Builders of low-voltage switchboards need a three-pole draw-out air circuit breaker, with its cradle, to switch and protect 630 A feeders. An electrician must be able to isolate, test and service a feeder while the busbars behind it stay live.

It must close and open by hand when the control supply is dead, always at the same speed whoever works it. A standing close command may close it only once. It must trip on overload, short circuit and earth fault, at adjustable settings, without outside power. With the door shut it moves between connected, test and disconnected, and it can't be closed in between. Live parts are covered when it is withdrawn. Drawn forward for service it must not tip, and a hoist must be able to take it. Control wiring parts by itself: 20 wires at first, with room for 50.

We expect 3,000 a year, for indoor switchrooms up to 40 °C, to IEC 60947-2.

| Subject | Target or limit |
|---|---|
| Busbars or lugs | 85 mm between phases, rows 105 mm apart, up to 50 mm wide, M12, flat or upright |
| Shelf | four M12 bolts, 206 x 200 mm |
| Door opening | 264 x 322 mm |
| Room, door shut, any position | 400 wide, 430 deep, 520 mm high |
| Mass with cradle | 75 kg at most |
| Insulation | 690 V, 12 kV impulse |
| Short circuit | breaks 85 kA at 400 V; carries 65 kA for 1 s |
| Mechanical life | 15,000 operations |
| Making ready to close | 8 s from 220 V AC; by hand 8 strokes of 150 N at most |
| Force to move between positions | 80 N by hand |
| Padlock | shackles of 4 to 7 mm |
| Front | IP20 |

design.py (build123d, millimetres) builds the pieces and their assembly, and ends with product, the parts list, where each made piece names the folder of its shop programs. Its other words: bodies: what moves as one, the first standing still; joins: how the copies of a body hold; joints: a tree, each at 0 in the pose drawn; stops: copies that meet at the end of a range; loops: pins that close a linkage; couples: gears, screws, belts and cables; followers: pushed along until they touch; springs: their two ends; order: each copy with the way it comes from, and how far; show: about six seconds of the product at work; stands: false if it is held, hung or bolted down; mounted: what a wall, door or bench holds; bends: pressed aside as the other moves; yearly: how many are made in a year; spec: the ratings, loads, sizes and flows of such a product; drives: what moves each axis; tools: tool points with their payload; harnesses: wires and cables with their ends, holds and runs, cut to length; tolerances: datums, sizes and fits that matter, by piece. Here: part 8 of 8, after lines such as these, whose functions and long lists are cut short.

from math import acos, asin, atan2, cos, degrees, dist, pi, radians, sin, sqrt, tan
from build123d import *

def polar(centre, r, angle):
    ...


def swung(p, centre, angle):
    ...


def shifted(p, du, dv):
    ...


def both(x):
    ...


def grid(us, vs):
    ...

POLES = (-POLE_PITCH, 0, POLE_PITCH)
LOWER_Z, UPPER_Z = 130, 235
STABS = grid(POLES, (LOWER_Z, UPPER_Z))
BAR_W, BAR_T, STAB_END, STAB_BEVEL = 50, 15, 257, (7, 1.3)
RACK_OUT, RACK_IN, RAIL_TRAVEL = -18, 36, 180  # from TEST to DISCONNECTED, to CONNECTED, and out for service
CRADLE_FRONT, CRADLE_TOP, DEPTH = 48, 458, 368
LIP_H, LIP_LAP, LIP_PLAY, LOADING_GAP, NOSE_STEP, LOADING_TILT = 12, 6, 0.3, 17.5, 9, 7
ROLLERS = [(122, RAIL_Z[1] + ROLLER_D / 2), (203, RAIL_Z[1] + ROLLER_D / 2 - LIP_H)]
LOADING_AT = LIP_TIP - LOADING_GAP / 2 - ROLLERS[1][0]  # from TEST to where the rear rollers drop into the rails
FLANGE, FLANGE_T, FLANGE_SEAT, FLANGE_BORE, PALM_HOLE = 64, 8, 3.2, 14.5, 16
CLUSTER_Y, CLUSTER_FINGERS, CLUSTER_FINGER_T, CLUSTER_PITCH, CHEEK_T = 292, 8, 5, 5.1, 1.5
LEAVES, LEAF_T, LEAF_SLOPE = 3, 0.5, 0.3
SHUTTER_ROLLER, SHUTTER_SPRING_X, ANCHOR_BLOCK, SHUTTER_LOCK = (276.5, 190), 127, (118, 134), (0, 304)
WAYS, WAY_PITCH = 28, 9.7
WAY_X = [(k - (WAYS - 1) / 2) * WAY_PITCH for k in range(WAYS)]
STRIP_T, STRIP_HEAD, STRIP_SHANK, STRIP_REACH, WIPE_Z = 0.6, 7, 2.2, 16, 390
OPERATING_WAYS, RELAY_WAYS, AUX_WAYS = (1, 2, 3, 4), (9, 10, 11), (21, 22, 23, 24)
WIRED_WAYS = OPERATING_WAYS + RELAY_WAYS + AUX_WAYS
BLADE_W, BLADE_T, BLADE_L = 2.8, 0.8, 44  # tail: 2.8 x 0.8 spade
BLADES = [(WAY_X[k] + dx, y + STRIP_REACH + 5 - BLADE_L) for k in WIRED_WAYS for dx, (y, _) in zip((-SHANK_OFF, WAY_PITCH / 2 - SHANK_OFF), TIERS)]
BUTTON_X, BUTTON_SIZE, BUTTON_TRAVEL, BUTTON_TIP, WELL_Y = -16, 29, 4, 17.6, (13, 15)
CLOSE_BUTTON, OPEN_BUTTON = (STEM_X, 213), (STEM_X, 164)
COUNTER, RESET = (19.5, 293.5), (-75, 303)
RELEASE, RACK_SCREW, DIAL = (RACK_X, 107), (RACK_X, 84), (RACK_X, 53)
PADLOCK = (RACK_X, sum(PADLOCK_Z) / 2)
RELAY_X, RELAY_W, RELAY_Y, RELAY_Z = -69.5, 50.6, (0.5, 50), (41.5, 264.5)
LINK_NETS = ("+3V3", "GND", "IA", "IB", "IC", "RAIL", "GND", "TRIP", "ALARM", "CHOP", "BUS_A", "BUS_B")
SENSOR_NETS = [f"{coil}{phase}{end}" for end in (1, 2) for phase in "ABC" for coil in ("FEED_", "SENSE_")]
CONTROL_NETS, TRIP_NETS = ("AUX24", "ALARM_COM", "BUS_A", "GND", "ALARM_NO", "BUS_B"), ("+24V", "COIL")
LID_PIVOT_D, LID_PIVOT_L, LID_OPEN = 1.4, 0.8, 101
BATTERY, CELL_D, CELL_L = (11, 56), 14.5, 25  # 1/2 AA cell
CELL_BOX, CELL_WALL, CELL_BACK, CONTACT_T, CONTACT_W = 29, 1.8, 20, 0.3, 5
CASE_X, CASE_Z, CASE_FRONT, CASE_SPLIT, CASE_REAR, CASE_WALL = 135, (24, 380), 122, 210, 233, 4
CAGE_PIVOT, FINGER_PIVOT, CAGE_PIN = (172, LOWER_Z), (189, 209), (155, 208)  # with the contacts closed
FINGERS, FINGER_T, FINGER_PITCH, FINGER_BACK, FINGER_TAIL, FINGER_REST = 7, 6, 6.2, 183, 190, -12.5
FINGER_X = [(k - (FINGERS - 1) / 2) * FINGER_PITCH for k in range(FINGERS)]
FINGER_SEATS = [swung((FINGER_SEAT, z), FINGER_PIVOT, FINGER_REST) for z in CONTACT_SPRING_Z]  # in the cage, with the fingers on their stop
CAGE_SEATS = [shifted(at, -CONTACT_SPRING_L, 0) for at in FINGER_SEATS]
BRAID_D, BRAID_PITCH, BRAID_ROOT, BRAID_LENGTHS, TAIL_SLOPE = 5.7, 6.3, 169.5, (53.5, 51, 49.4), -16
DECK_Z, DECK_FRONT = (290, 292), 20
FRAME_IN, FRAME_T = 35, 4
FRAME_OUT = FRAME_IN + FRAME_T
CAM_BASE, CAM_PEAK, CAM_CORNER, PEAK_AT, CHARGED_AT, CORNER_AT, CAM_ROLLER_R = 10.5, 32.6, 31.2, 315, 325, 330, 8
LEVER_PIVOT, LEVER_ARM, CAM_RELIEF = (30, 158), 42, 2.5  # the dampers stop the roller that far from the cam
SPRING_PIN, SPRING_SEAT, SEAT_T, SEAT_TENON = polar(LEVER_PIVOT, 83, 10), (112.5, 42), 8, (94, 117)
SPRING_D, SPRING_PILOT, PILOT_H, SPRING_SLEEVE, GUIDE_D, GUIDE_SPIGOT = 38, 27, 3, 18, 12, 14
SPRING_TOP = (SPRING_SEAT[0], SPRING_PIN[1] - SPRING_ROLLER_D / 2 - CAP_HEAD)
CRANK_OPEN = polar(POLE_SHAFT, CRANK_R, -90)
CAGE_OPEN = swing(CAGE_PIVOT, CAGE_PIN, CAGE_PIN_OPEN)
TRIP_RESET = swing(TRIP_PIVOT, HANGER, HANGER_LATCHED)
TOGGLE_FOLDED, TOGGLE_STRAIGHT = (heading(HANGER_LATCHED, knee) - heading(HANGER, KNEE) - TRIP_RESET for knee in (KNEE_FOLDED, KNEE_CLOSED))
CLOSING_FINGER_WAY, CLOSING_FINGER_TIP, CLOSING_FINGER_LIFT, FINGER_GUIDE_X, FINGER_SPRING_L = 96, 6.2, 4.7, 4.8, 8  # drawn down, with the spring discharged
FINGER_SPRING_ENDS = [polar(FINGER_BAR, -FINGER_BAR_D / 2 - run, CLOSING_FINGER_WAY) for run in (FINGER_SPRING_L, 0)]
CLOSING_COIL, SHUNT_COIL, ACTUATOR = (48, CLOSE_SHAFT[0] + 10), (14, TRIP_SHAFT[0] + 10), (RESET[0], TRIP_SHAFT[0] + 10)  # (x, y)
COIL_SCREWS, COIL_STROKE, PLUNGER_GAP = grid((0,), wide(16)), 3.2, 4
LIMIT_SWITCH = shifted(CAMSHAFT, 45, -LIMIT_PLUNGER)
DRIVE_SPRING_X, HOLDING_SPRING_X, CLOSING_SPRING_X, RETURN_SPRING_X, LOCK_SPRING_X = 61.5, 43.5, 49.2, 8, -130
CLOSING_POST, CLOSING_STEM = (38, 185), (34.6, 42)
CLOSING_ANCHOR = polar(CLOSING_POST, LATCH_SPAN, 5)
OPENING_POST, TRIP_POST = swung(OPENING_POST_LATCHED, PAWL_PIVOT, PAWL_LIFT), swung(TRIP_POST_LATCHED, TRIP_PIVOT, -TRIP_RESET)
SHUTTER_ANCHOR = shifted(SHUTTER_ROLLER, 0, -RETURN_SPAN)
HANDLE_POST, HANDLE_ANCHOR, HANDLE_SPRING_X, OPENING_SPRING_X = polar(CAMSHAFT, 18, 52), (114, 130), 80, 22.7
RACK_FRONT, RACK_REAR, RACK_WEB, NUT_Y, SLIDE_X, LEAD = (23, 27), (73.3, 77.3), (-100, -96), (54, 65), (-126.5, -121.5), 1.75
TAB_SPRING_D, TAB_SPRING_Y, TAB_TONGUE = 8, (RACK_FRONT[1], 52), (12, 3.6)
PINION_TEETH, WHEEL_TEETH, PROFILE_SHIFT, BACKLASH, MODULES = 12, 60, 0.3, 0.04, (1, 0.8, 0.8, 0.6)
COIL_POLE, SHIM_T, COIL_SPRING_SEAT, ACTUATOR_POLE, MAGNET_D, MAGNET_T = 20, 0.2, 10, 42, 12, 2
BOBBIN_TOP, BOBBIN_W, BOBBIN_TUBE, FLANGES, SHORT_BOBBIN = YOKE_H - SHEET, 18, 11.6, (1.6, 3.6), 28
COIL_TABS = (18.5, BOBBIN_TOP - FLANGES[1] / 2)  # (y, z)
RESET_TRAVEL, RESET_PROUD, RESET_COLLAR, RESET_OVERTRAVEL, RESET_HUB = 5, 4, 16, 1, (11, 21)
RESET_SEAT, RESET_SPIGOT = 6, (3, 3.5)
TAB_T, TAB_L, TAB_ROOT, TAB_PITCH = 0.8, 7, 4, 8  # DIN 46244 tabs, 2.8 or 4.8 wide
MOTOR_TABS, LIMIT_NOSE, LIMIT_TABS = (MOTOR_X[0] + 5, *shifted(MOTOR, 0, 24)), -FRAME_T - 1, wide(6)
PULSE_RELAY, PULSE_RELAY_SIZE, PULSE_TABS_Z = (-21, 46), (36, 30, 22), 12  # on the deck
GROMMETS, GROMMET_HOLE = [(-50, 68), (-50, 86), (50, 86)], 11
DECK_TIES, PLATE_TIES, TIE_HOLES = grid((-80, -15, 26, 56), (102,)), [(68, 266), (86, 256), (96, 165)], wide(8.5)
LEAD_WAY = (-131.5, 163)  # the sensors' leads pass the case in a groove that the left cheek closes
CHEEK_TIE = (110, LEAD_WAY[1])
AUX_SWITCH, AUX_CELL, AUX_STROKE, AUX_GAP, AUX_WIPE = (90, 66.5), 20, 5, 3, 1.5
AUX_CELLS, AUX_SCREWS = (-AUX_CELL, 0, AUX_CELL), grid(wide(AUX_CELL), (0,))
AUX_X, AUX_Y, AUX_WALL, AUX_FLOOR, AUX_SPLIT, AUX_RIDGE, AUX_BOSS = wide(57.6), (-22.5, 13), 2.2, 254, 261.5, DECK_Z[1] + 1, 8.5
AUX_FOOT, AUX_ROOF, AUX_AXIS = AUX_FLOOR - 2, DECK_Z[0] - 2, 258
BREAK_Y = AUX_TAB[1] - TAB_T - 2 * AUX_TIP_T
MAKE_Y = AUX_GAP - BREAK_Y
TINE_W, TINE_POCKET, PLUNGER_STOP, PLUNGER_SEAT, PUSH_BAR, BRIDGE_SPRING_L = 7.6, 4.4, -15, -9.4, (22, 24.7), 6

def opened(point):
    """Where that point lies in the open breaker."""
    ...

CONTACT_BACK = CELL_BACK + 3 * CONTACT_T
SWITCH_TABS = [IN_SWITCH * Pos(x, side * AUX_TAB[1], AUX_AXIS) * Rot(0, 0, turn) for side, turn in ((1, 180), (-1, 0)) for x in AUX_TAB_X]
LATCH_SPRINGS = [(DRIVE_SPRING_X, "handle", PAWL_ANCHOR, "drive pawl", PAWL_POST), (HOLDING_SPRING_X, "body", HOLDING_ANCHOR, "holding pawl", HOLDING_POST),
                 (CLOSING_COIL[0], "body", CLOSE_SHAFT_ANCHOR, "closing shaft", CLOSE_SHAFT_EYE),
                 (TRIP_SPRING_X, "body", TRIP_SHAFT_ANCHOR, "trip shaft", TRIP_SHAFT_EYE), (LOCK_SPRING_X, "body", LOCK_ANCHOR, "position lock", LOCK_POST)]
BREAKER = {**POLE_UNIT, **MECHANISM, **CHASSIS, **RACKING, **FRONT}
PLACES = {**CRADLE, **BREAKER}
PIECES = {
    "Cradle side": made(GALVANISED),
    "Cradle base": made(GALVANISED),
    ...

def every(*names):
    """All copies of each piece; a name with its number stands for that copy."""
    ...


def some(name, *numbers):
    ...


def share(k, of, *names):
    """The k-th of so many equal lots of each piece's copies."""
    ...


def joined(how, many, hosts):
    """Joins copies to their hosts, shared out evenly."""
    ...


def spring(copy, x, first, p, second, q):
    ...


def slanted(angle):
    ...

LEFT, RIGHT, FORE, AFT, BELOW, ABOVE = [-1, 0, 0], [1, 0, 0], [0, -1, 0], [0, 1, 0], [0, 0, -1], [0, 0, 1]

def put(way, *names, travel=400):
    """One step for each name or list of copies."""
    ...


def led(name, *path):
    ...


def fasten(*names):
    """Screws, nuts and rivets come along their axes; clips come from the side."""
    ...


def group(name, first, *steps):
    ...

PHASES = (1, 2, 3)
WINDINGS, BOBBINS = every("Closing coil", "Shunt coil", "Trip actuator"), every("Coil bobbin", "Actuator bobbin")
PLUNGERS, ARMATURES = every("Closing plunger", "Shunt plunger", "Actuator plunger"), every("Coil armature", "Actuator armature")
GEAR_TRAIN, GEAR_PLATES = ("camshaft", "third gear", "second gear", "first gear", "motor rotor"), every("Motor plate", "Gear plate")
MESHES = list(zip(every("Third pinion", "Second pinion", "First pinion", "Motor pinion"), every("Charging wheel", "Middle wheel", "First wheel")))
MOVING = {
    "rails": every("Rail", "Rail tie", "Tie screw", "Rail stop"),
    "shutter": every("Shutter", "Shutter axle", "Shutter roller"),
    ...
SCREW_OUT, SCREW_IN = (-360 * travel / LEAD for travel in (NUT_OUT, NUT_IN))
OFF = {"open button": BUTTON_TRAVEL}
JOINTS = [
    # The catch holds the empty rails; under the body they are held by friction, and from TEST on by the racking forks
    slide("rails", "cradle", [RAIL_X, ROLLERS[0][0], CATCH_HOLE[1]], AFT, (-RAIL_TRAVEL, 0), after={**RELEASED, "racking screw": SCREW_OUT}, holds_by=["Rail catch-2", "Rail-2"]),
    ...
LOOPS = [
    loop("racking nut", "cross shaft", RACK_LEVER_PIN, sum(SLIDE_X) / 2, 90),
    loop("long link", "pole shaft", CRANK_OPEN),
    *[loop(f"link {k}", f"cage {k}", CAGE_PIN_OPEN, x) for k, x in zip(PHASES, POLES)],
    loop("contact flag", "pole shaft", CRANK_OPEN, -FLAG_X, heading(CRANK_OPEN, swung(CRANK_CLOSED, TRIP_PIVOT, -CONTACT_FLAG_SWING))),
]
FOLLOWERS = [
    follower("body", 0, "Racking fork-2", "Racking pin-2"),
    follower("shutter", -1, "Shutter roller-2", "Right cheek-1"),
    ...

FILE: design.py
SPRINGS = [
    spring("Closing spring-1", 0, "spring cap", SPRING_TOP, "body", SPRING_SEAT),
    spring("Inner closing spring-1", 0, "spring cap", shifted(SPRING_TOP, 0, -PILOT_H), "body", shifted(SPRING_SEAT, 0, PILOT_H)),
    *[spring(c, x, "body", LEVER_PIVOT, "pole shaft", CRANK_OPEN) for c, x in zip(every("Opening spring"), both(OPENING_SPRING_X))],
    *[spring(c, x, "cradle", SHUTTER_ANCHOR, "shutter", SHUTTER_ROLLER) for c, x in zip(every("Shutter spring"), both(SHUTTER_SPRING_X))],
    *[spring(c, *ends) for c, ends in zip(every("Latch spring"), LATCH_SPRINGS)],
    spring("Finger spring-1", FINGER_GUIDE_X, "closing shaft", FINGER_SPRING_ENDS[0], "closing finger", FINGER_SPRING_ENDS[1]),
    spring("Closing pawl spring-1", CLOSING_SPRING_X, "body", CLOSING_ANCHOR, "closing pawl", CLOSING_POST),
    spring("Trip lever spring-1", RETURN_SPRING_X, "opening pawl", OPENING_POST, "trip lever", TRIP_POST),
    spring("Handle spring-1", HANDLE_SPRING_X, "body", HANDLE_ANCHOR, "handle", HANDLE_POST),
    *[spring(c, x + dx, f"cage {k}", swung(foot, CAGE_PIVOT, CAGE_OPEN), f"fingers {k}", swung(head, CAGE_PIVOT, CAGE_OPEN))
      for k, x in zip(PHASES, POLES) for c, (dx, (foot, head)) in zip(share(k, 3, "Contact spring"), grid(FINGER_X, list(zip(CAGE_SEATS, FINGER_SEATS))))],
    *[spring(c, x, "body", (seat, z), button, (y, z)) for c, button, (x, z), y, seat in (
        ("Button spring-1", "close button", CLOSE_BUTTON, 3.5, WELL_Y[0]), ("Button spring-2", "open button", OPEN_BUTTON, 3.5, WELL_Y[0]),
        ("Release spring-1", "release button", RELEASE, 2, RACK_FRONT[0]), ("Reset spring-1", "reset button", RESET, RESET_SEAT, DECK_FRONT),
        ("Tab spring-1", "padlock tab", PADLOCK, *TAB_SPRING_Y[::-1]))],
    *[spring(c, x, "body", (y, DECK_Z[1] + seat), plunger, (y, DECK_Z[1] + z)) for c, plunger, (x, y), seat, z in (
        ("Coil spring-1", "closing plunger", CLOSING_COIL, COIL_SPRING_SEAT, COIL_POLE + COIL_STROKE), ("Coil spring-2", "shunt plunger", SHUNT_COIL, COIL_SPRING_SEAT, COIL_POLE + COIL_STROKE),
        ("Actuator spring-1", "reset cone", ACTUATOR, SHORT_BOBBIN, RESET_COLLAR))],
    *[spring(c, AUX_SWITCH[0] + x, first, (AUX_SWITCH[1] + seat, AUX_AXIS), second, (AUX_SWITCH[1] + seat + length, AUX_AXIS))
      for c, ((first, second, seat, length), x) in zip(every("Bridge spring", "Plunger spring"), grid((
          ("break bridges", "auxiliary plunger", BREAK_Y - TAB_T / 2, -BRIDGE_SPRING_L), ("make bridges", "auxiliary plunger", MAKE_Y + TAB_T / 2, BRIDGE_SPRING_L),
          ("body", "auxiliary plunger", AUX_Y[0], PLUNGER_SEAT - AUX_Y[0])), AUX_CELLS))],
]


def braids(k):
    """Each finger has three bare braids of 16 mm2, of 0.07 copper wire, resistance-welded to its tail and to the lower bar: 336 mm2 a pole, for 65 kA over 1 s."""
    harness = {"name": f"Braids {k}", "after": share(k, 3, "Moving tip")[-1], "ends": {}, "runs": [], "cables": []}
    for n, ((finger, dx), (row, length)) in enumerate(grid(zip(share(k, 3, "Contact finger"), FINGER_X), list(enumerate(BRAID_LENGTHS))), 1):
        x, tail, ends = POLES[k - 1] + dx, polar((FINGER_BACK, FINGER_TAIL), (row + 0.5) * BRAID_PITCH, TAIL_SLOPE), (f"finger {n}", f"bar {n}")
        harness["ends"][ends[0]] = {"on": finger, "by": "weld", "at": [x, *opened(tail)], "out": slanted(CAGE_OPEN + FINGER_REST + TAIL_SLOPE - 90)}
        harness["ends"][ends[1]] = {"on": f"Lower bar-{k}", "by": "weld", "at": [x, BRAID_ROOT + row * BRAID_PITCH, LOWER_Z + BAR_T / 2], "out": ABOVE}
        harness["runs"].append([ends[0], length, ends[1]])
        harness["cables"].append({"kind": "brown bare copper braid 1x16 mm2 flex", "d": BRAID_D, "from": ends[0], "to": ends[1], "cores": [[f"L{k}", "1", "1", "brown", 45]]})
    return harness


def header(board, ref):
    return {"board": f"{board}-1", "ref": ref}


def tab_pair(unit, width, at, out, row):
    return {"on": f"{unit}-1", "by": f"spade {width}", "at": at, "out": out, "row": row, "pitch": TAB_PITCH}


def coil_ends(name, k):
    tabs = list(zip(every("Coil tab"), PLACES["Coil tab"]))[2 * k - 2:2 * k]
    return {f"{name} {n}": {"on": copy, "by": "spade 4.8", "at": list((at * Pos(0, 1, 0)).position), "out": AFT} for n, (copy, at) in enumerate(tabs, 1)}


def coil_fork(at):
    return {"at": [at[0], at[1] + COIL_TABS[0] + 28, DECK_Z[1] + COIL_TABS[1] - 5], "along": slanted(140)}


def contact_ends(name, k):
    """The two tabs of an auxiliary contact: 1 to 3 break, 4 to 6 make."""
    tabs = list(zip(every("Switch tab"), SWITCH_TABS))[2 * k - 2:2 * k]
    return {f"{name} {n}": {"on": copy, "by": "spade 2.8", "at": [at.position.X, at.position.Y, AUX_RIDGE], "out": ABOVE} for n, (copy, at) in enumerate(tabs, 1)}


def blade_ends(ways):
    """The tails of these ways' blades: 3L meets the lower screw of way 3, 3U the upper one."""
    return {f"{way}{tier}": {"on": copy, "by": "spade 2.8", "at": [x, y + BLADE_T / 2, WIPE_Z - 6], "out": BELOW, "after": "@blade carrier"}
            for (way, tier), copy, (x, y) in zip(grid(WIRED_WAYS, "LU"), every("Control blade"), BLADES) if way in ways}


def fan(ways, z):
    return {"at": [(WAY_X[ways[0]] + WAY_X[ways[-1]]) / 2, 66, z], "along": ABOVE}


def plate_tie(k, off):
    return {"tie": "Left frame plate-1", "at": [-FRAME_OUT - off, *PLATE_TIES[k]], "along": ABOVE}


# Main supply: 690 V, 630 A, upper terminal - cluster - upper bar - tips - fingers - braids - lower bar - cluster - lower terminal.
# The three current sensors feed and inform the trip relay; 24 V from the switchboard keeps it alive without load. Its capacitor fires the trip actuator.
# 220 V from the switchboard reaches the motor through its limit switch, and the closing and shunt coils through the auxiliary switch, which ends their pulse.
# Anti-pumping: the pulse relay gives the closing coil one pulse of 100 ms for each command, and no other until the command has been taken away; the closing finger does the same for the button.
HARNESSES = [
    *[braids(k) for k in PHASES],
    {"name": "Cell", "after": "@board",
     "ends": {"board": header("Relay board", "J2"),
              **{pole: {"on": copy, "by": "solder", "at": [RELAY_X + side * (CELL_BOX + CELL_WALL) / 2, CONTACT_BACK, BATTERY[1]], "out": AFT}
                 for pole, copy, side in zip(("plus", "minus"), every("Battery contact"), (1, -1))}},
     "runs": [["board", 45, "plus"], ["board", 45, "minus"]],
     "wires": [["CELL", "plus.1", "board.2", "AWG26 red", 0.001], ["GND", "minus.1", "board.1", "AWG26 black", 0.001]]},
    {"name": "Board link", "after": "@board",
     "ends": {"relay": header("Relay board", "J1"), "power": header("Power board", "J4")},
     "runs": [["relay", 86, "power"]],
     "wires": [[net, f"power.{k}", f"relay.{k}", "AWG28 " + {"+3V3": "red", "GND": "black"}.get(net, "grey"), 0.06] for k, net in enumerate(LINK_NETS, 1)]},
    {"name": "Sensors", "after": "@sensor 3",
     "ends": {"relay": header("Power board", "J1"),
              **{f"{phase}{k}": {"on": copy, "by": "solder", "at": list((at * Pos(-0.5, 0, 6.5)).position), "out": LEFT, "after": potting}
                 for ((phase, potting), k), copy, at in zip(grid(zip("ABC", every("Sensor potting")), "1234"), every("Sensor pin"), PLACES["Sensor pin"])}},
     "holds": {**{phase: {"at": [x - 20, 224, LEAD_WAY[1]], "along": LEFT} for phase, x in zip("ABC", POLES)},
               "cheek": {"tie": "Left cheek-1", "at": [2.7 - CASE_X, *CHEEK_TIE], "along": FORE, "after": "@left cheek"}},
     "runs": [*[[phase + k, 32, phase] for phase, k in grid("ABC", "1234")], ["C", 87, [12, 224, 166], "B", 87, [-73, 224, 166], "A"],
              {"via": ["A", 138, [-127, 222, LEAD_WAY[1]], [LEAD_WAY[0], 205, LEAD_WAY[1]], "cheek", 130, [-100, 86, 150], [-72, 82, 112], "relay"], "cover": "sleeve"}],
     "wires": [[net, f"{net[-2]}{2 * (k % 2) + int(net[-1])}.1", f"relay.{k + 1}", f"AWG24 PTFE {('red', 'white', 'black', 'blue')[k % 2 + k // 6 * 2]}", 0.2]
               for k, net in enumerate(SENSOR_NETS)]},
    {"name": "Relay loom", "after": "@deck",
     "ends": {"control": header("Power board", "J2"), "trip": header("Power board", "J3"), **coil_ends("actuator", 3), **blade_ends(RELAY_WAYS)},
     "holds": {"plate": plate_tie(0, 3), "fork": {"at": [*GROMMETS[0], 306], "along": ABOVE}, "fan": fan(RELAY_WAYS, 345)},
     "runs": [["control", 42, "plate"], ["trip", 60, [-65, 74, 246], "plate"], {"via": ["plate", 42, [*GROMMETS[0], DECK_Z[0]], "fork", 45, "fan"], "cover": "tape"},
              ["fork", 65, "actuator 1"], ["fork", 60, "actuator 2"], *[["fan", 33, end] for end in blade_ends(RELAY_WAYS)]],
     "wires": [*[[net, f"{way}{tier}.1", f"control.{k}", f"AWG22 {colour}", 0.5] for k, (net, (tier, way), colour)
                 in enumerate(zip(CONTROL_NETS, grid("LU", RELAY_WAYS), ("red", "yellow", "white", "black", "orange", "blue")), 1)],
               *[[net, f"trip.{k}", f"actuator {k}.1", f"AWG22 {colour}", 0.7] for k, (net, colour) in enumerate(zip(TRIP_NETS, ("red", "violet")), 1)]]},
    {"name": "Operating loom", "after": "@deck",
     "ends": {**blade_ends(OPERATING_WAYS), "motor": tab_pair("Motor case", 4.8, MOTOR_TABS, ABOVE, AFT), **contact_ends("break", 1), **contact_ends("make", 4),
              **coil_ends("closing", 1), **coil_ends("shunt", 2),
              **{name: tab_pair("Pulse relay", 4.8, [*shifted(PULSE_RELAY, dx, PULSE_RELAY_SIZE[1] / 2), DECK_Z[1] + PULSE_TABS_Z], AFT, RIGHT) for name, dx in zip(("command", "pulse"), both(TAB_PITCH))},
              **{name: tab_pair("Limit switch", 2.8, [LIMIT_NOSE - FRAME_IN, *shifted(LIMIT_SWITCH, dy, 0)], LEFT, ABOVE) for name, dy in zip(("limit", "charged"), LIMIT_TABS)}},
     "holds": {"fan": fan(OPERATING_WAYS, 342), "upper": plate_tie(1, 2.4), "lower": plate_tie(2, 2.4), "closing": coil_fork(CLOSING_COIL), "shunt": coil_fork(SHUNT_COIL),
               "switch": {"at": [AUX_SWITCH[0] - AUX_CELL, 90, 324], "along": slanted(150)},
               **{f"deck {k}": {"tie": "Deck-1", "at": [*at, DECK_Z[1] + 3], "along": RIGHT} for k, at in enumerate(DECK_TIES, 1)}},
     "runs": [*[["fan", 37, end] for end in blade_ends(OPERATING_WAYS)], {"via": ["fan", 75, "deck 1"], "cover": "spiral"},
              ["deck 1", 66, "deck 2", 42, "deck 3", 31, "deck 4"], ["deck 2", 66, "shunt"], ["deck 3", 64, "closing"], ["deck 1", 72, "command"], ["deck 3", 62, "pulse"],
              *[[coil, 18, f"{coil} {n}"] for coil in ("closing", "shunt") for n in (1, 2)], ["deck 4", 40, "switch"],
              *[["switch", length, f"{contact} {n}"] for contact, length in (("break", 25), ("make", 46)) for n in (1, 2)],
              {"via": ["deck 3", 132, [44, 96, 308], [*GROMMETS[2], DECK_Z[0]], "motor"], "cover": "sleeve"},
              {"via": ["deck 1", 92, [-58, 97, 307], [*GROMMETS[1], DECK_Z[0]], "upper", 93, [-43, 88, 225], "lower"], "cover": "sleeve"}, ["lower", 66, "limit"], ["lower", 67, "charged"]],
     "wires": [[net, first, second, f"0.5 mm2 {colour}", amps] for net, first, second, colour, amps in (
         ("MOTOR_L", "1L.1", "limit.1", "brown", 0.5), ("MOTOR_ON", "limit.2", "motor.1", "black", 0.5), ("MOTOR_N", "motor.2", "1U.1", "blue", 0.5),
         ("CLOSE_L", "2L.1", "command.1", "brown", 1), ("CLOSE_N", "command.2", "2U.1", "blue", 1),
         ("PULSE_L", "pulse.1", "break 1.1", "brown", 1), ("PULSE_ON", "break 2.1", "closing 1.1", "black", 1), ("PULSE_N", "closing 2.1", "pulse.2", "blue", 1),
         ("OPEN_L", "3L.1", "make 1.1", "brown", 1), ("OPEN_ON", "make 2.1", "shunt 1.1", "black", 1), ("OPEN_N", "shunt 2.1", "3U.1", "blue", 1),
         ("CHARGED_COM", "4L.1", "charged.1", "grey", 1), ("CHARGED_NO", "charged.2", "4U.1", "white", 1))]},
    {"name": "Auxiliary loom", "after": "@deck",
     "ends": {**blade_ends(AUX_WAYS), **{name: end for way, k in zip(AUX_WAYS, (2, 5, 3, 6)) for name, end in contact_ends(f"contact {way}", k).items()}},
     "holds": {"fan": fan(AUX_WAYS, 338)},
     "runs": [*[[f"contact {way} {n}", length, "fan"] for (way, n), length in zip(grid(AUX_WAYS, (1, 2)), 4 * [39] + 2 * [42, 50])],
              *[["fan", 41, end] for end in blade_ends(AUX_WAYS)]],
     "wires": [[f"AUX_{way}{tier}", f"contact {way} {k}.1", f"{way}{tier}.1", "0.5 mm2 grey", 3] for way in AUX_WAYS for k, tier in enumerate("LU", 1)]},
]
JOINS = [
    *joined("press", "Racking pin", "Pin block"), *joined("press", "Trip bearing", every("Left frame plate", "Right frame plate")),
    *[join for nut, sheet in (("Base nut", "Cradle base"), ("Hood nut", "Arc hood"), ("Beam nut", "Terminal beam"), ("Deck nut", "Deck"), ("Cover nut", "Cover bracket"))
      for join in joined("press", nut, sheet)],
    *[[pin, host, "press"] for k in range(1, 7) for pin in share(k, 6, "Cluster pin") for host in share(k, 6, "Cluster cheek")],
    *joined("press", every("Cluster pin")[2::5], "Cluster stub"),
    *joined("press", "Shutter axle", "Shutter"), *joined("press", "Shutter roller", "Shutter axle"), *joined("press", "Shutter anchor", "Rear wall"),
    # These are silver brazes, made by induction
    *joined("solder", "Fixed tip", "Upper bar"), *joined("solder", "Arc horn", "Upper bar"), *joined("solder", "Moving tip", "Contact finger"),
    *joined("solder", "Horn tip", "Arc horn"),
    *joined("solder", share(1, 2, "Switch tip"), "Switch tab"), *joined("solder", share(2, 2, "Switch tip"), "Switch bridge"),
    *joined("press", "Cage pivot", "Lower bar"), *joined("press", "Cage plate", "Finger pin"), *joined("glue", "Spring shield", "Contact cage"),
    *joined("glue", every("Buffer", "Crank holder"), "Front case"),
    *joined("glue", "Supply winding", "Sensor core"), *joined("glue", "Measuring winding", "Sensor former"), *joined("glue", "Sensor pin", "Sensor case"),
    *joined("solder", "Sensor pin", [copy for k in PHASES for copy in share(k, 3, "Supply winding", "Measuring winding")]),
    *[join for name in ("Sensor case", "Supply winding", "Measuring winding") for join in joined("glue", name, "Sensor potting")],
    # Fillet welds, made in a jig
    *joined("weld", "Pole crank", "Pole shaft"), *joined("weld", "Pole crank", "Striker"), *joined("weld", "Spring stirrup", "Spring yoke"), *joined("weld", "Racking lever", "Cross shaft"),
    *joined("press", "Shaft bush", every("Left frame plate", "Right frame plate")), *joined("stake", "Lifting stud", every("Left cheek", "Right cheek")),
    *joined("stake", "Stud", "Right cheek"), *joined("stake", every("Guide stud", "Lock stud"), "Left cheek"),
    *joined("stake", every("Drive stud", "Handle hub"), "Handle lever"), *joined("stake", every("Holding stud", "Handle stop"), "Right frame plate"),
    *joined("press", "Spring guide", "Spring seat"), *joined("press", "Short link", "Hanger pin"), *joined("press", "Stop pin", "Ratchet"), *joined("press", "Toggle stop", "Trip lever"),
    *joined("press", every("Grip pin", "Handle post", "Pawl anchor"), "Handle lever"), *joined("press", "Grip pin", "Handle grip"),
    *joined("press", every("Handle anchor", "Frame post", "Holding anchor", "Pawl stop"), "Right frame plate"),
    *joined("press", "Drive lever", "Roller pin"), *joined("press", "Drive lever", "Spring pin"), *joined("press", "Flag pin", "Drive lever-2"), *joined("glue", "Damper", "Damper washer"),
    *joined("press", "Pawl post", every("Ratchet pawl", "Closing pawl", "Opening pawl", "Trip lever")),
    *joined("press", every("Finger guide", "Long cross pin-1"), "Closing shaft"), *joined("press", "Closing finger", "Finger bar"),
    *joined("press", ["Short cross pin-1", *some("Long cross pin", 2, 3, 4, 5)], "Trip shaft"),
    *[[pillar, host, "press"] for pillar, host in grid(every("Gear pillar"), GEAR_PLATES)], *joined("press", "Gear bush", GEAR_PLATES), *joined("press", "End bush", "Gear plate"),
    *[[pinion, wheel, "press"] for (pinion, _), (_, wheel) in zip(MESHES, MESHES[1:])], *joined("press", "Motor pinion", "Motor output"),
    *joined("press", every("Charging wheel", "Camshaft"), "Freewheel"), *joined("glue", "Bush cover", "Motor plate"),
    *joined("press", "Coil pole", "Coil yoke"), *joined("glue", every("Actuator pole", "Actuator yoke"), "Actuator magnet"),
    *joined("glue", WINDINGS, BOBBINS), *joined("press", "Coil tab", BOBBINS), *joined("solder", "Coil tab", WINDINGS),
    *joined("press", PLUNGERS, ARMATURES), *joined("press", "Reset button", "Reset pin"),
    *joined("weld", "Plunger cover", "Auxiliary plunger"), *joined("snap", "Grommet", "Deck"),
    *joined("press", "Control blade", "Blade carrier"), *joined("glue", "Terminal housing", "Marking strip"), *joined("glue", "Rating label", "Front cover"),
    *joined("stake", "Racking standoff", "Racking bracket"), *joined("press", "Slide pin", "Racking nut"), *joined("press", every("Racking collar", "Racking screw"), "Collar pin"),
    *joined("press", "Racking lever pin", "Racking lever"), *joined("press", "Interlock pin", "Interlock slide"), *joined("press", "Racking fork", "Cross shaft"),
    *joined("press", every("Lock pin", "Lock post"), "Position lock"), *joined("press", "Lock anchor", "Left cheek"), *joined("press", "Dial pin", "Position dial"),
    *joined("press", "Spindle pin", "Crank grip"), *joined("press", "Folding pin", every("Crank spindle", "Crank rod")),
    *joined("solder", every("Display", "Setting switch", "Option switch", "Test socket"), "Relay board"),
    *joined("press", "Light guide", "Relay case"), *joined("snap", "Battery door", "Relay case"), *joined("clamp", "Battery contact", "Relay case"),
]


def cluster_steps(k):
    pins, fingers, cheeks = share(k, 6, "Cluster pin"), share(k, 6, "Cluster finger"), share(k, 6, "Cluster cheek")
    return group(f"cluster {k}", cheeks[0], *put(RIGHT, pins, f"Cluster stub-{k}", *[[fingers[n], fingers[-1 - n]] for n in range(CLUSTER_FINGERS)], *[share(k, 6, "Cluster spring")[n::LEAVES] for n in range(LEAVES)], cheeks[1]))


def wafer_steps(k):
    return group(f"wafer {k}", f"Terminal housing-{k}", *put(LEFT, f"Lower strip-{k}"), *put(RIGHT, *every("Upper strip")[k - 1:k]))


def pole_steps(k):
    springs = CAGE_OPEN + FINGER_REST
    return [
        group(f"fixed contact {k}", f"Upper bar-{k}", *put(FORE, f"Fixed tip-{k}"), *put(ABOVE, f"Arc horn-{k}"), *put(FORE, f"Horn tip-{k}")),
        group(f"moving contact {k}", f"Lower bar-{k}", *put(ABOVE, *share(k, 3, "Contact finger")), *put(AFT, *share(k, 3, "Moving tip")),
              group(f"cage {k}", f"Contact cage-{k}", *put(slanted(springs), share(k, 3, "Contact spring")), *put(ABOVE, f"Spring shield-{k}"),
                    *put(LEFT, f"Cage pin-{k}", f"Pole link-{2 * k - 1}", f"Cage plate-{2 * k - 1}"), *put(RIGHT, f"Pole link-{2 * k}", f"Cage plate-{2 * k}"),
                    *fasten(*share(k, 3, "Cage clip", "Cage screw"))),
              *put(slanted(springs + 180), f"@cage {k}"), *put(RIGHT, f"Finger pin-{k}", f"Cage pivot-{k}")),
        *put(FORE, f"@fixed contact {k}", f"@moving contact {k}")]


def chute_steps(k):
    return [group(f"chute {k}", f"Chute housing-{k}", *put(ABOVE, f"Arc runner-{k}", share(k, 3, "Splitter"), *share(k, 3, "Chute baffle", "Chute filter", "Chute lid"))), *put(ABOVE, f"@chute {k}")]


def sensor_steps(k):
    rings = [group(f"{kind.lower()} ring {k}", f"Sensor {inside}-{k}", {"put": [f"{kind} winding-{k}"], "in_place": "wound"}) for kind, inside in (("Supply", "core"), ("Measuring", "former"))]
    return [group(f"sensor {k}", f"Sensor case-{k}", *rings, *put(AFT, f"@supply ring {k}", f"@measuring ring {k}"), *put(ABOVE, share(k, 3, "Sensor pin")),
                  {"put": [f"Sensor potting-{k}"], "in_place": "poured"}), *put(AFT, f"@sensor {k}")]


def tipped(name, tips):
    """Each copy gets its share of the tips, and is then dropped into place."""
    each = len(tips) // len(PLACES[name])
    return [step for k, (copy, at) in enumerate(zip(every(name), PLACES[name])) for way in [AFT if Plane(at).y_dir.Y > 0 else FORE]
            for step in (group(copy.lower(), copy, *put(way, tips[k * each:(k + 1) * each])), *put(ABOVE, "@" + copy.lower()))]


def bracket_steps(k):
    return group(f"cover bracket {k}", f"Cover bracket-{k}", *fasten(f"Cover nut-{k}"))


def bobbin_steps(k, *more):
    return group(f"bobbin {k}", BOBBINS[k - 1], *put(AFT, share(k, 3, "Coil tab")), {"put": [WINDINGS[k - 1]], "in_place": "wound"}, *more)


def coil_steps(k):
    return group(f"coil {k}", f"Coil yoke-{k}", bobbin_steps(k), *put(RIGHT, f"@bobbin {k}"), group(f"armature {k}", f"Coil armature-{k}", *put(ABOVE, f"Back stop-{k}")),
                 *put(BELOW, f"@armature {k}", *share(k, 2, "Coil spring", "Coil shim", "Coil pole"), PLUNGERS[k - 1]))


MECHANISM_STEPS = group(
    "mechanism", "Left frame plate", *put(RIGHT, "Shaft bush-1", "Trip bearing-1", "Frame spacer", every("Limit switch", "Limit plunger")), *fasten("Limit screw", *some("Frame screw", 1, 2, 3)),
    group("closing shaft", "Closing shaft", group("closing finger", "Finger bar", *fasten("Closing finger")),
          *put(slanted(CLOSING_FINGER_WAY + 180), "@closing finger", "Finger spring", "Finger guide")),
    group("trip shaft", "Trip shaft", *fasten("Short cross pin-1", *some("Long cross pin", 2, 3)), *put(slanted(20), "Opening pawl")),
    *put(RIGHT, "Trip lever pin", "Contact flag", "Closing block", "Block sleeve", "Pawl pin", "Opening rocker", "Rocker sleeve"),
    group("toggle", "Trip lever", *put(RIGHT, "Toggle stop", "Pawl post-5", "Hanger pin"), *put(LEFT, "Short link-1", "Knee pin", "Knee roller-1"),
          *put(RIGHT, "Long link", "Short link-2", "Knee roller-2"), *fasten("Toggle clip")),
    group("drive lever", "Drive lever-1", group("yoke", "Spring yoke", *put(ABOVE, "Spring stirrup")),
          *put(RIGHT, "Lever pin", "Roller pin", "Cam roller", "Spring pin", "Spring roller-1", "@yoke", "Spring roller-2", "@toggle", "Drive lever-2", "Flag pin"),
          *put(ABOVE, "Damper", "Damper washer", "Tie rod"), *put(BELOW, "Tie rod nut"),
          group("closing spring", "Spring seat", *put(ABOVE, "Spring guide", "Inner closing spring", "Closing spring", "Spring cap")),
          *put(BELOW, "@closing spring"), *put(FORE, "@closing shaft")),
    group("camshaft", "Camshaft", *put(BELOW, "Key-1"), *put(LEFT, "Cam", "Switch spacer"), *put(BELOW, "Key-3"), *put(LEFT, "Switch cam"), *put(RIGHT, "Cam spacer")),
    *put(RIGHT, "@trip shaft", "Pawl post-4", "@drive lever", "@camshaft", "Trip lever spring", "Trip sleeve", "Pawl sleeve", "Spring flag"),
    *fasten(*some("Release clip", 1, 2, 3, 4), "Camshaft clip-1"),
    group("right plate", "Right frame plate", *put(LEFT, "Shaft bush-2"), *put(RIGHT, "Trip bearing-2", "Holding stud", "Frame post", "Holding anchor", "Pawl stop", "Handle stop", "Handle anchor")),
    *put(RIGHT, "@right plate"), *fasten(*some("Frame screw", 4, 5, 6), *some("Long cross pin", 4, 5)),
    led("Latch spring-4", [-4.5, 0, 0], [0, 8, 12], [0, 0, 80]),
    *put(RIGHT, "Closing pawl", "Pawl post-3", "Ratchet spacer", "Latch spring-2"), *fasten("Lever clip", "Long cross pin-1"), *put(BELOW, "Key-2"),
    group("ratchet", "Ratchet", *put(LEFT, "Stop pin")), *put(RIGHT, "@ratchet", "Ratchet pawl-2", "Pawl post-2", "Closing pawl spring", "Latch spring-3"), *fasten("Stud clip-6"),
    group("handle", "Handle lever", *put(RIGHT, "Handle post"), *put(LEFT, "Handle hub", "Pawl anchor", "Drive stud", "Ratchet pawl-1", "Pawl post-1"), *fasten("Stud clip-5"),
          led("Latch spring-1", [0, -6, 3], [0, 0, 250]), *put(FORE, "Handle grip"), *put(RIGHT, "Grip pin")),
    *put(RIGHT, "@handle", "Handle spring"), *fasten("Camshaft clip-2"), *put(RIGHT, "Freewheel spacer"), *put(BELOW, "Low key"))
RELAY_STEPS = group(
    "relay", "Relay case", *put(AFT, "Light guide", "Keypad", "Battery contact"),
    group("board", "Relay board", *put(FORE, "Display", every("Setting switch", "Setting rotor"), "Option switch", "Test socket")),
    group("relay back", "Relay back", *put(FORE, "Power board"), *fasten("Power board screw")),
    *put(AFT, "@board", "@relay back"), *fasten("Relay case screw"), *put(AFT, "Relay bracket"), *fasten("Relay screw"), *put(FORE, "Battery", "Battery door", "Dial lid"))
RACKING_STEPS = group(
    "racking drive", "Racking bracket", *put(LEFT, "Racking collar", "Racking nut"), *put(FORE, "Thrust bearing", "Racking screw"), *put(BELOW, "Collar pin"),
    group("padlock tab", "Padlock tab", led("Tab spring", [0, -TAB_TONGUE[0] - 0.5, 0], [-40, 0, 0])),
    *put(AFT, "@padlock tab"), *put(FORE, "Release spring", "Release button", "Position dial"), *fasten("Stem clip"),
    group("interlock", "Interlock slide", *put(RIGHT, "Interlock pin")), *put(LEFT, "Dial pin", "Slide pin", "Racking slide", "Racking standoff", "@interlock"), *fasten("Slide screw"))
LEFT_CHEEK_STEPS = group(
    "left cheek", "Left cheek", bracket_steps(1), *put(RIGHT, "Lock stud", "Lock anchor", "@cover bracket 1"), *put(LEFT, "Lifting stud-1", "Guide stud", some("Body roller", 1, 2)),
    *put(BELOW, some("Foot", 1, 2)), *fasten(*share(1, 2, "Bracket rivet", "Foot screw"), *some("Stud clip", 1, 2)),
    group("position lock", "Position lock", *put(RIGHT, "Lock pin", "Lock post")), *put(RIGHT, "Latch spring-5", "@position lock"), *fasten("Stud clip-7"),
    group("cross shaft", "Cross shaft", *put(LEFT, "Racking lever", "Racking lever pin")), RACKING_STEPS,
    *put(RIGHT, "@cross shaft"), led("@racking drive", [11, 0, 0], [0, 0, 1], [400, 0, 0]), *fasten("Standoff screw"))
RIGHT_CHEEK_STEPS = group(
    "right cheek", "Right cheek", bracket_steps(2), *put(LEFT, "@cover bracket 2"), *put(RIGHT, "Lifting stud-2", "Stud", some("Body roller", 3, 4)),
    *put(BELOW, some("Foot", 3, 4)), *fasten(*share(2, 2, "Bracket rivet", "Foot screw"), *some("Stud clip", 3, 4)))
MOTOR_STEPS = group(
    "motor operator", "Motor plate", *put(RIGHT, share(1, 2, "Gear bush"), "Gear pillar"), *put(LEFT, "Bush cover", every("Motor case", "Motor output")), *fasten("Motor bolt"),
    group("charging wheel", "Charging wheel", *put(RIGHT, "Freewheel")), group("third gear", "Third pinion", *put(RIGHT, "Middle wheel-1")),
    group("first gear", "First pinion", *put(LEFT, "First wheel")), group("second gear", "Second pinion", *put(RIGHT, "Middle wheel-2")),
    group("outer plate", "Gear plate", *put(LEFT, share(2, 2, "Gear bush"), "End bush")),
    *put(RIGHT, "Motor pinion", "@charging wheel", "@third gear", "@first gear", "@second gear", "Gear case", "@outer plate"))
ACTUATOR_STEPS = group(
    "actuator", "Actuator yoke", bobbin_steps(3, *put(BELOW, "Actuator spring", "Reset cone", "Actuator armature"), *put(ABOVE, "Actuator pole", "Actuator magnet")),
    *put(RIGHT, "@bobbin 3"), *put(BELOW, "Actuator plunger"))
TIPPED_TABS, TIPPED_BRIDGES = tipped("Switch tab", share(1, 2, "Switch tip")), tipped("Switch bridge", share(2, 2, "Switch tip"))
SWITCH_STEPS = group(
    "auxiliary switch", "Switch tray",
    group("plunger", "Auxiliary plunger", *TIPPED_BRIDGES, *put(ABOVE, "Bridge spring", "Plunger spring", "Plunger cover")),
    *put(ABOVE, "@plunger"), *TIPPED_TABS, *put(ABOVE, "Switch housing"))
DECK_STEPS = group(
    "deck", "Deck", *fasten("Deck nut"), coil_steps(1), coil_steps(2), ACTUATOR_STEPS, *put(ABOVE, "Grommet", "@coil 1", "@coil 2", "@actuator"), *fasten("Coil washer", "Coil screw"),
    *put(FORE, "Reset spring", "Reset pin", "Reset button", every("Counter", "Counter plunger")), *fasten("Reset clip", "Counter screw"),
    SWITCH_STEPS, *put(BELOW, "@auxiliary switch"), *put(ABOVE, "Handle guard", "Pulse relay"), *fasten("Switch screw", "Switch nut", "Guard screw", "Pulse relay screw", "Pulse relay nut"))
BODY_STEPS = group(
    "body", "Rear case", *[step for k in PHASES for step in pole_steps(k)], *fasten(*every("Bolt washer")[:-6], "Bar screw"),
    group("front case", "Front case", *put(AFT, "Crank holder"), *put(FORE, "Buffer")),
    *put(FORE, "@front case"), *fasten(*some("Case bolt", 1, 2), *every("Bolt washer")[-6:], *some("Case nut", 1, 2)),
    group("pole shaft", "Pole shaft", *put(RIGHT, *every("Pole crank")), *put(AFT, "Striker")), MECHANISM_STEPS,
    *put(FORE, "@pole shaft", "@mechanism"), *fasten(*some("Case bolt", 3, 4, 5, 6), *some("Case nut", 3, 5, 6)), led("Case nut-4", [0, -12, 0], [-120, 0, 0]),
    *put(RIGHT, "Crank pin", "Outer crank pin-2"), *put(LEFT, "Outer crank pin-1"), *fasten("Crank clip"),
    led("Opening spring", [0, 3, -14], [0, -120, -60]),
    RELAY_STEPS, *put(LEFT, "@relay"), *fasten("Relay bracket screw"),
    *[step for k in PHASES for step in sensor_steps(k)], *put(AFT, "Sensor cover"), *fasten("Sensor screw"),
    LEFT_CHEEK_STEPS, *put(LEFT, "Pole bearing-1", "@left cheek", "Racking fork-1"), *fasten("Release clip-5"),
    MOTOR_STEPS, RIGHT_CHEEK_STEPS, *put(RIGHT, "@motor operator", "Pole bearing-2", "@right cheek", "Racking fork-2"), *fasten("Motor screw"),
    *fasten(*some("Case bolt", 7, 8, 9, 10), *some("Case nut", 9, 10)), led("Case nut-7", [0, -10, 0], [0, 0, -90]), led("Case nut-8", [0, -20, 0], [0, 0, 140]),
    *put(AFT, "Cross member"), *fasten("Member screw", "Pole bearing screw"),
    DECK_STEPS, group("blade carrier", "Blade carrier", *put(ABOVE, "Control blade")), *put(ABOVE, "@deck", "@blade carrier"), *fasten("Deck screw", "Carrier screw"),
    *fasten("Chute insert"), *[step for k in PHASES for step in chute_steps(k)], *fasten("Chute screw"),
    group("cover", "Front cover", *put(FORE, "Rating label", "Button spring", "Close button", "Open button"), led("Button clip", [-14, 0, 0], [0, 130, 0])),
    *put(FORE, "@cover"), *fasten("Cover washer", "Cover screw"),
    group("crank", "Crank rod", *put(FORE, "Crank arm", "Crank spindle", "Crank grip"), *put(ABOVE, "Crank washer"), *put(RIGHT, "Folding pin", "Spindle pin")), *put(FORE, "@crank"))
ORDER = [
    {"put": ["Cradle base-1"]}, *fasten("Base nut"), *put(LEFT, "Cradle side-1"), *put(RIGHT, "Cradle side-2"), *fasten("Base screw"),
    *put(FORE, "Guide bar"), *put(ABOVE, "Pin block"), *fasten("Guide screw", "Block screw"), *put(ABOVE, "Earth spring"), *put(AFT, "Rail catch"), *fasten("Earth screw", "Earth bolt", "Earth nut", "Catch rivet"),
    group("rear wall", "Rear wall", *fasten("Shutter anchor"), *[step for k in range(1, 7) for step in (cluster_steps(k), *put(FORE, f"@cluster {k}"))],
          *put(AFT, "Terminal gasket", "Rear terminal"), *fasten("Terminal washer", "Terminal screw"), group("shutter", "Shutter", *fasten("Shutter axle", "Shutter roller")),
          *put(FORE, "Shutter spring", "Screen", "@shutter", "Shutter guide"), *fasten("Shutter screw")),
    *put(AFT, "@rear wall"), *fasten("Wall screw"), *put(AFT, "Cross beam"), *fasten("Cross beam screw"),
    group("hood", "Arc hood", *put(BELOW, "Hood liner"), *fasten("Liner rivet", "Hood nut"), *put(BELOW, "Arc barrier"), *fasten("Barrier screw")),
    *put(ABOVE, "@hood"), *fasten("Hood screw"),
    group("terminal row", "Left terminal end", *put(RIGHT, "Terminal rod"), *[step for k in range(1, WAYS + 1) for step in (wafer_steps(k), *put(RIGHT, f"@wafer {k}"))],
          *put(ABOVE, "Terminal comb", "Control nut"), *put(RIGHT, "Right terminal end"), *put(FORE, "Marking strip"), *fasten("Control screw"),
          group("beam", "Terminal beam", *fasten("Beam nut")), *put(AFT, "@beam"), *fasten("End flange screw", "End block screw", "Comb screw")),
    *put(ABOVE, "@terminal row"), *fasten("Beam washer", "Beam screw"),
    group("rails", "Rail tie", *put(LEFT, "Rail-1"), *put(RIGHT, "Rail-2"), *fasten("Tie screw"), BODY_STEPS,
          {**led("@body", [0, LOADING_AT, 0], [0, 0, 400]), "turn": {"at": [0, *ROLLERS[1]], "axis": RIGHT, "angle": -LOADING_TILT}}),
    *put(FORE, "@rails"), *fasten("Rail stop", "Racking pin"),
]
STROKES = [min(60 * k, CHARGED_AT) for k in range(7)]
SHOW = [
    *[step for was, now in zip(STROKES, STROKES[1:]) for step in ({"move": {"handle": now - was, "camshaft": now}, "seconds": 0.3}, {"move": {"handle": 0}, "seconds": 0.2})],
    {"move": OFF, "seconds": 0.1},
    {"move": {"trip lever": TRIP_RESET, "pole shaft": 0}, "seconds": 0.2},
    {"move": {"open button": 0, "close button": BUTTON_TRAVEL}, "seconds": 0.3},
    {"move": {"camshaft": 346, "trip lever": TRIP_RESET, "short link": TOGGLE_STRAIGHT}, "seconds": 0.3},
    {"move": {"camshaft": 360}, "seconds": 0.1},
    {"move": {"close button": 0, "open button": BUTTON_TRAVEL}, "seconds": 0.5},
    {"move": {"trip lever": TRIP_RESET / 2, "short link": TOGGLE_STRAIGHT}, "seconds": 0.15},
    {"move": {"trip lever": 0, "short link": 0}, "seconds": 0.15},
    {"move": {"release button": BUTTON_TRAVEL}, "seconds": 0.2},
    {"move": {"racking screw": SCREW_OUT}, "seconds": 0.5},
    {"move": {"rails": -RAIL_TRAVEL}, "seconds": 1},
]

product = {
    "name": "Three-pole 630 A draw-out air circuit breaker",
    "yearly": 3000,
    "pieces": {name: piece if "bought" in piece else {"folder": name.lower().replace(" ", "_"), **piece} for name, piece in PIECES.items()},
    "bodies": {"cradle": ["Cradle base-1"], "body": [c for c in every(*BREAKER) if not any(c in copies for copies in MOVING.values())], **MOVING},
    "joins": JOINS,
    "joints": JOINTS,
    "stops": [{"joint": "dial lid", "at": -LID_OPEN, "between": ["Dial lid-1", "Relay case-1"]}],
    "loops": LOOPS,
    "couples": [{"follows": "racking nut", "drive": "racking screw", "ratio": -LEAD / 360, "between": ["Racking nut-1", "Racking screw-1"]},
                *[{"follows": fast, "drive": slow, "ratio": -WHEEL_TEETH / PINION_TEETH, "between": mesh} for slow, fast, mesh in zip(GEAR_TRAIN, GEAR_TRAIN[1:], MESHES)]],
    "followers": FOLLOWERS,
    "springs": SPRINGS,
    "bends": [list(pair) for pair in zip(every("Rail catch"), every("Rail"))],
    "harnesses": HARNESSES,
    "tolerances": {"together": [["Handle lever", "Handle grip"]]},
    # Through 625:1 at 80 % the motor gives 15 N m, and 25 at its current limit, which freewheel and latch bear if the limit switch fails. Charging takes 8 without friction.
    # The actuator's force is its spring's.
    "drives": [{"joint": "camshaft", "by": ["Motor case-1", "Motor output-1"], "rated": 15, "peak": 25, "speed": 72, "brake": False},
               *[{"joint": f"{name} plunger", "by": by, "rated": rated, "peak": peak, "speed": 200, "brake": False}
                 for (name, rated, peak), *by in zip((("closing", 20, 35), ("shunt", 20, 35), ("actuator", 19, 30)), WINDINGS, ARMATURES)]],
    "order": ORDER,
    "show": SHOW,
    "stands": False,
    "mounted": ["Cradle base-1"],
    # For the 12 kV impulse (IEC 60947-1), the main circuit keeps 14 of air, or solid insulation, to earth and between poles; the open contacts stand 24 apart.
    "spec": {"size": [356, 372, 460], "grams": 63000, "volts": 690, "amps": 630, "hz": 50, "ka": 85, "bil_kv": 12, "watts_lost": 60, "cooling": "AN", "ip": "IP20",
             "mates": [*[[copy, "lug M12", [x, DEPTH - PALM_HOLE, z + BAR_T / 2], ABOVE] for copy, (x, z) in zip(every("Rear terminal"), STABS)], ["Earth bolt-1", "stud M8"]],
             "swap": {"pull": FORE, "grip": "Rail-1", "release": "release button", "live": False, "tools": True}},
}
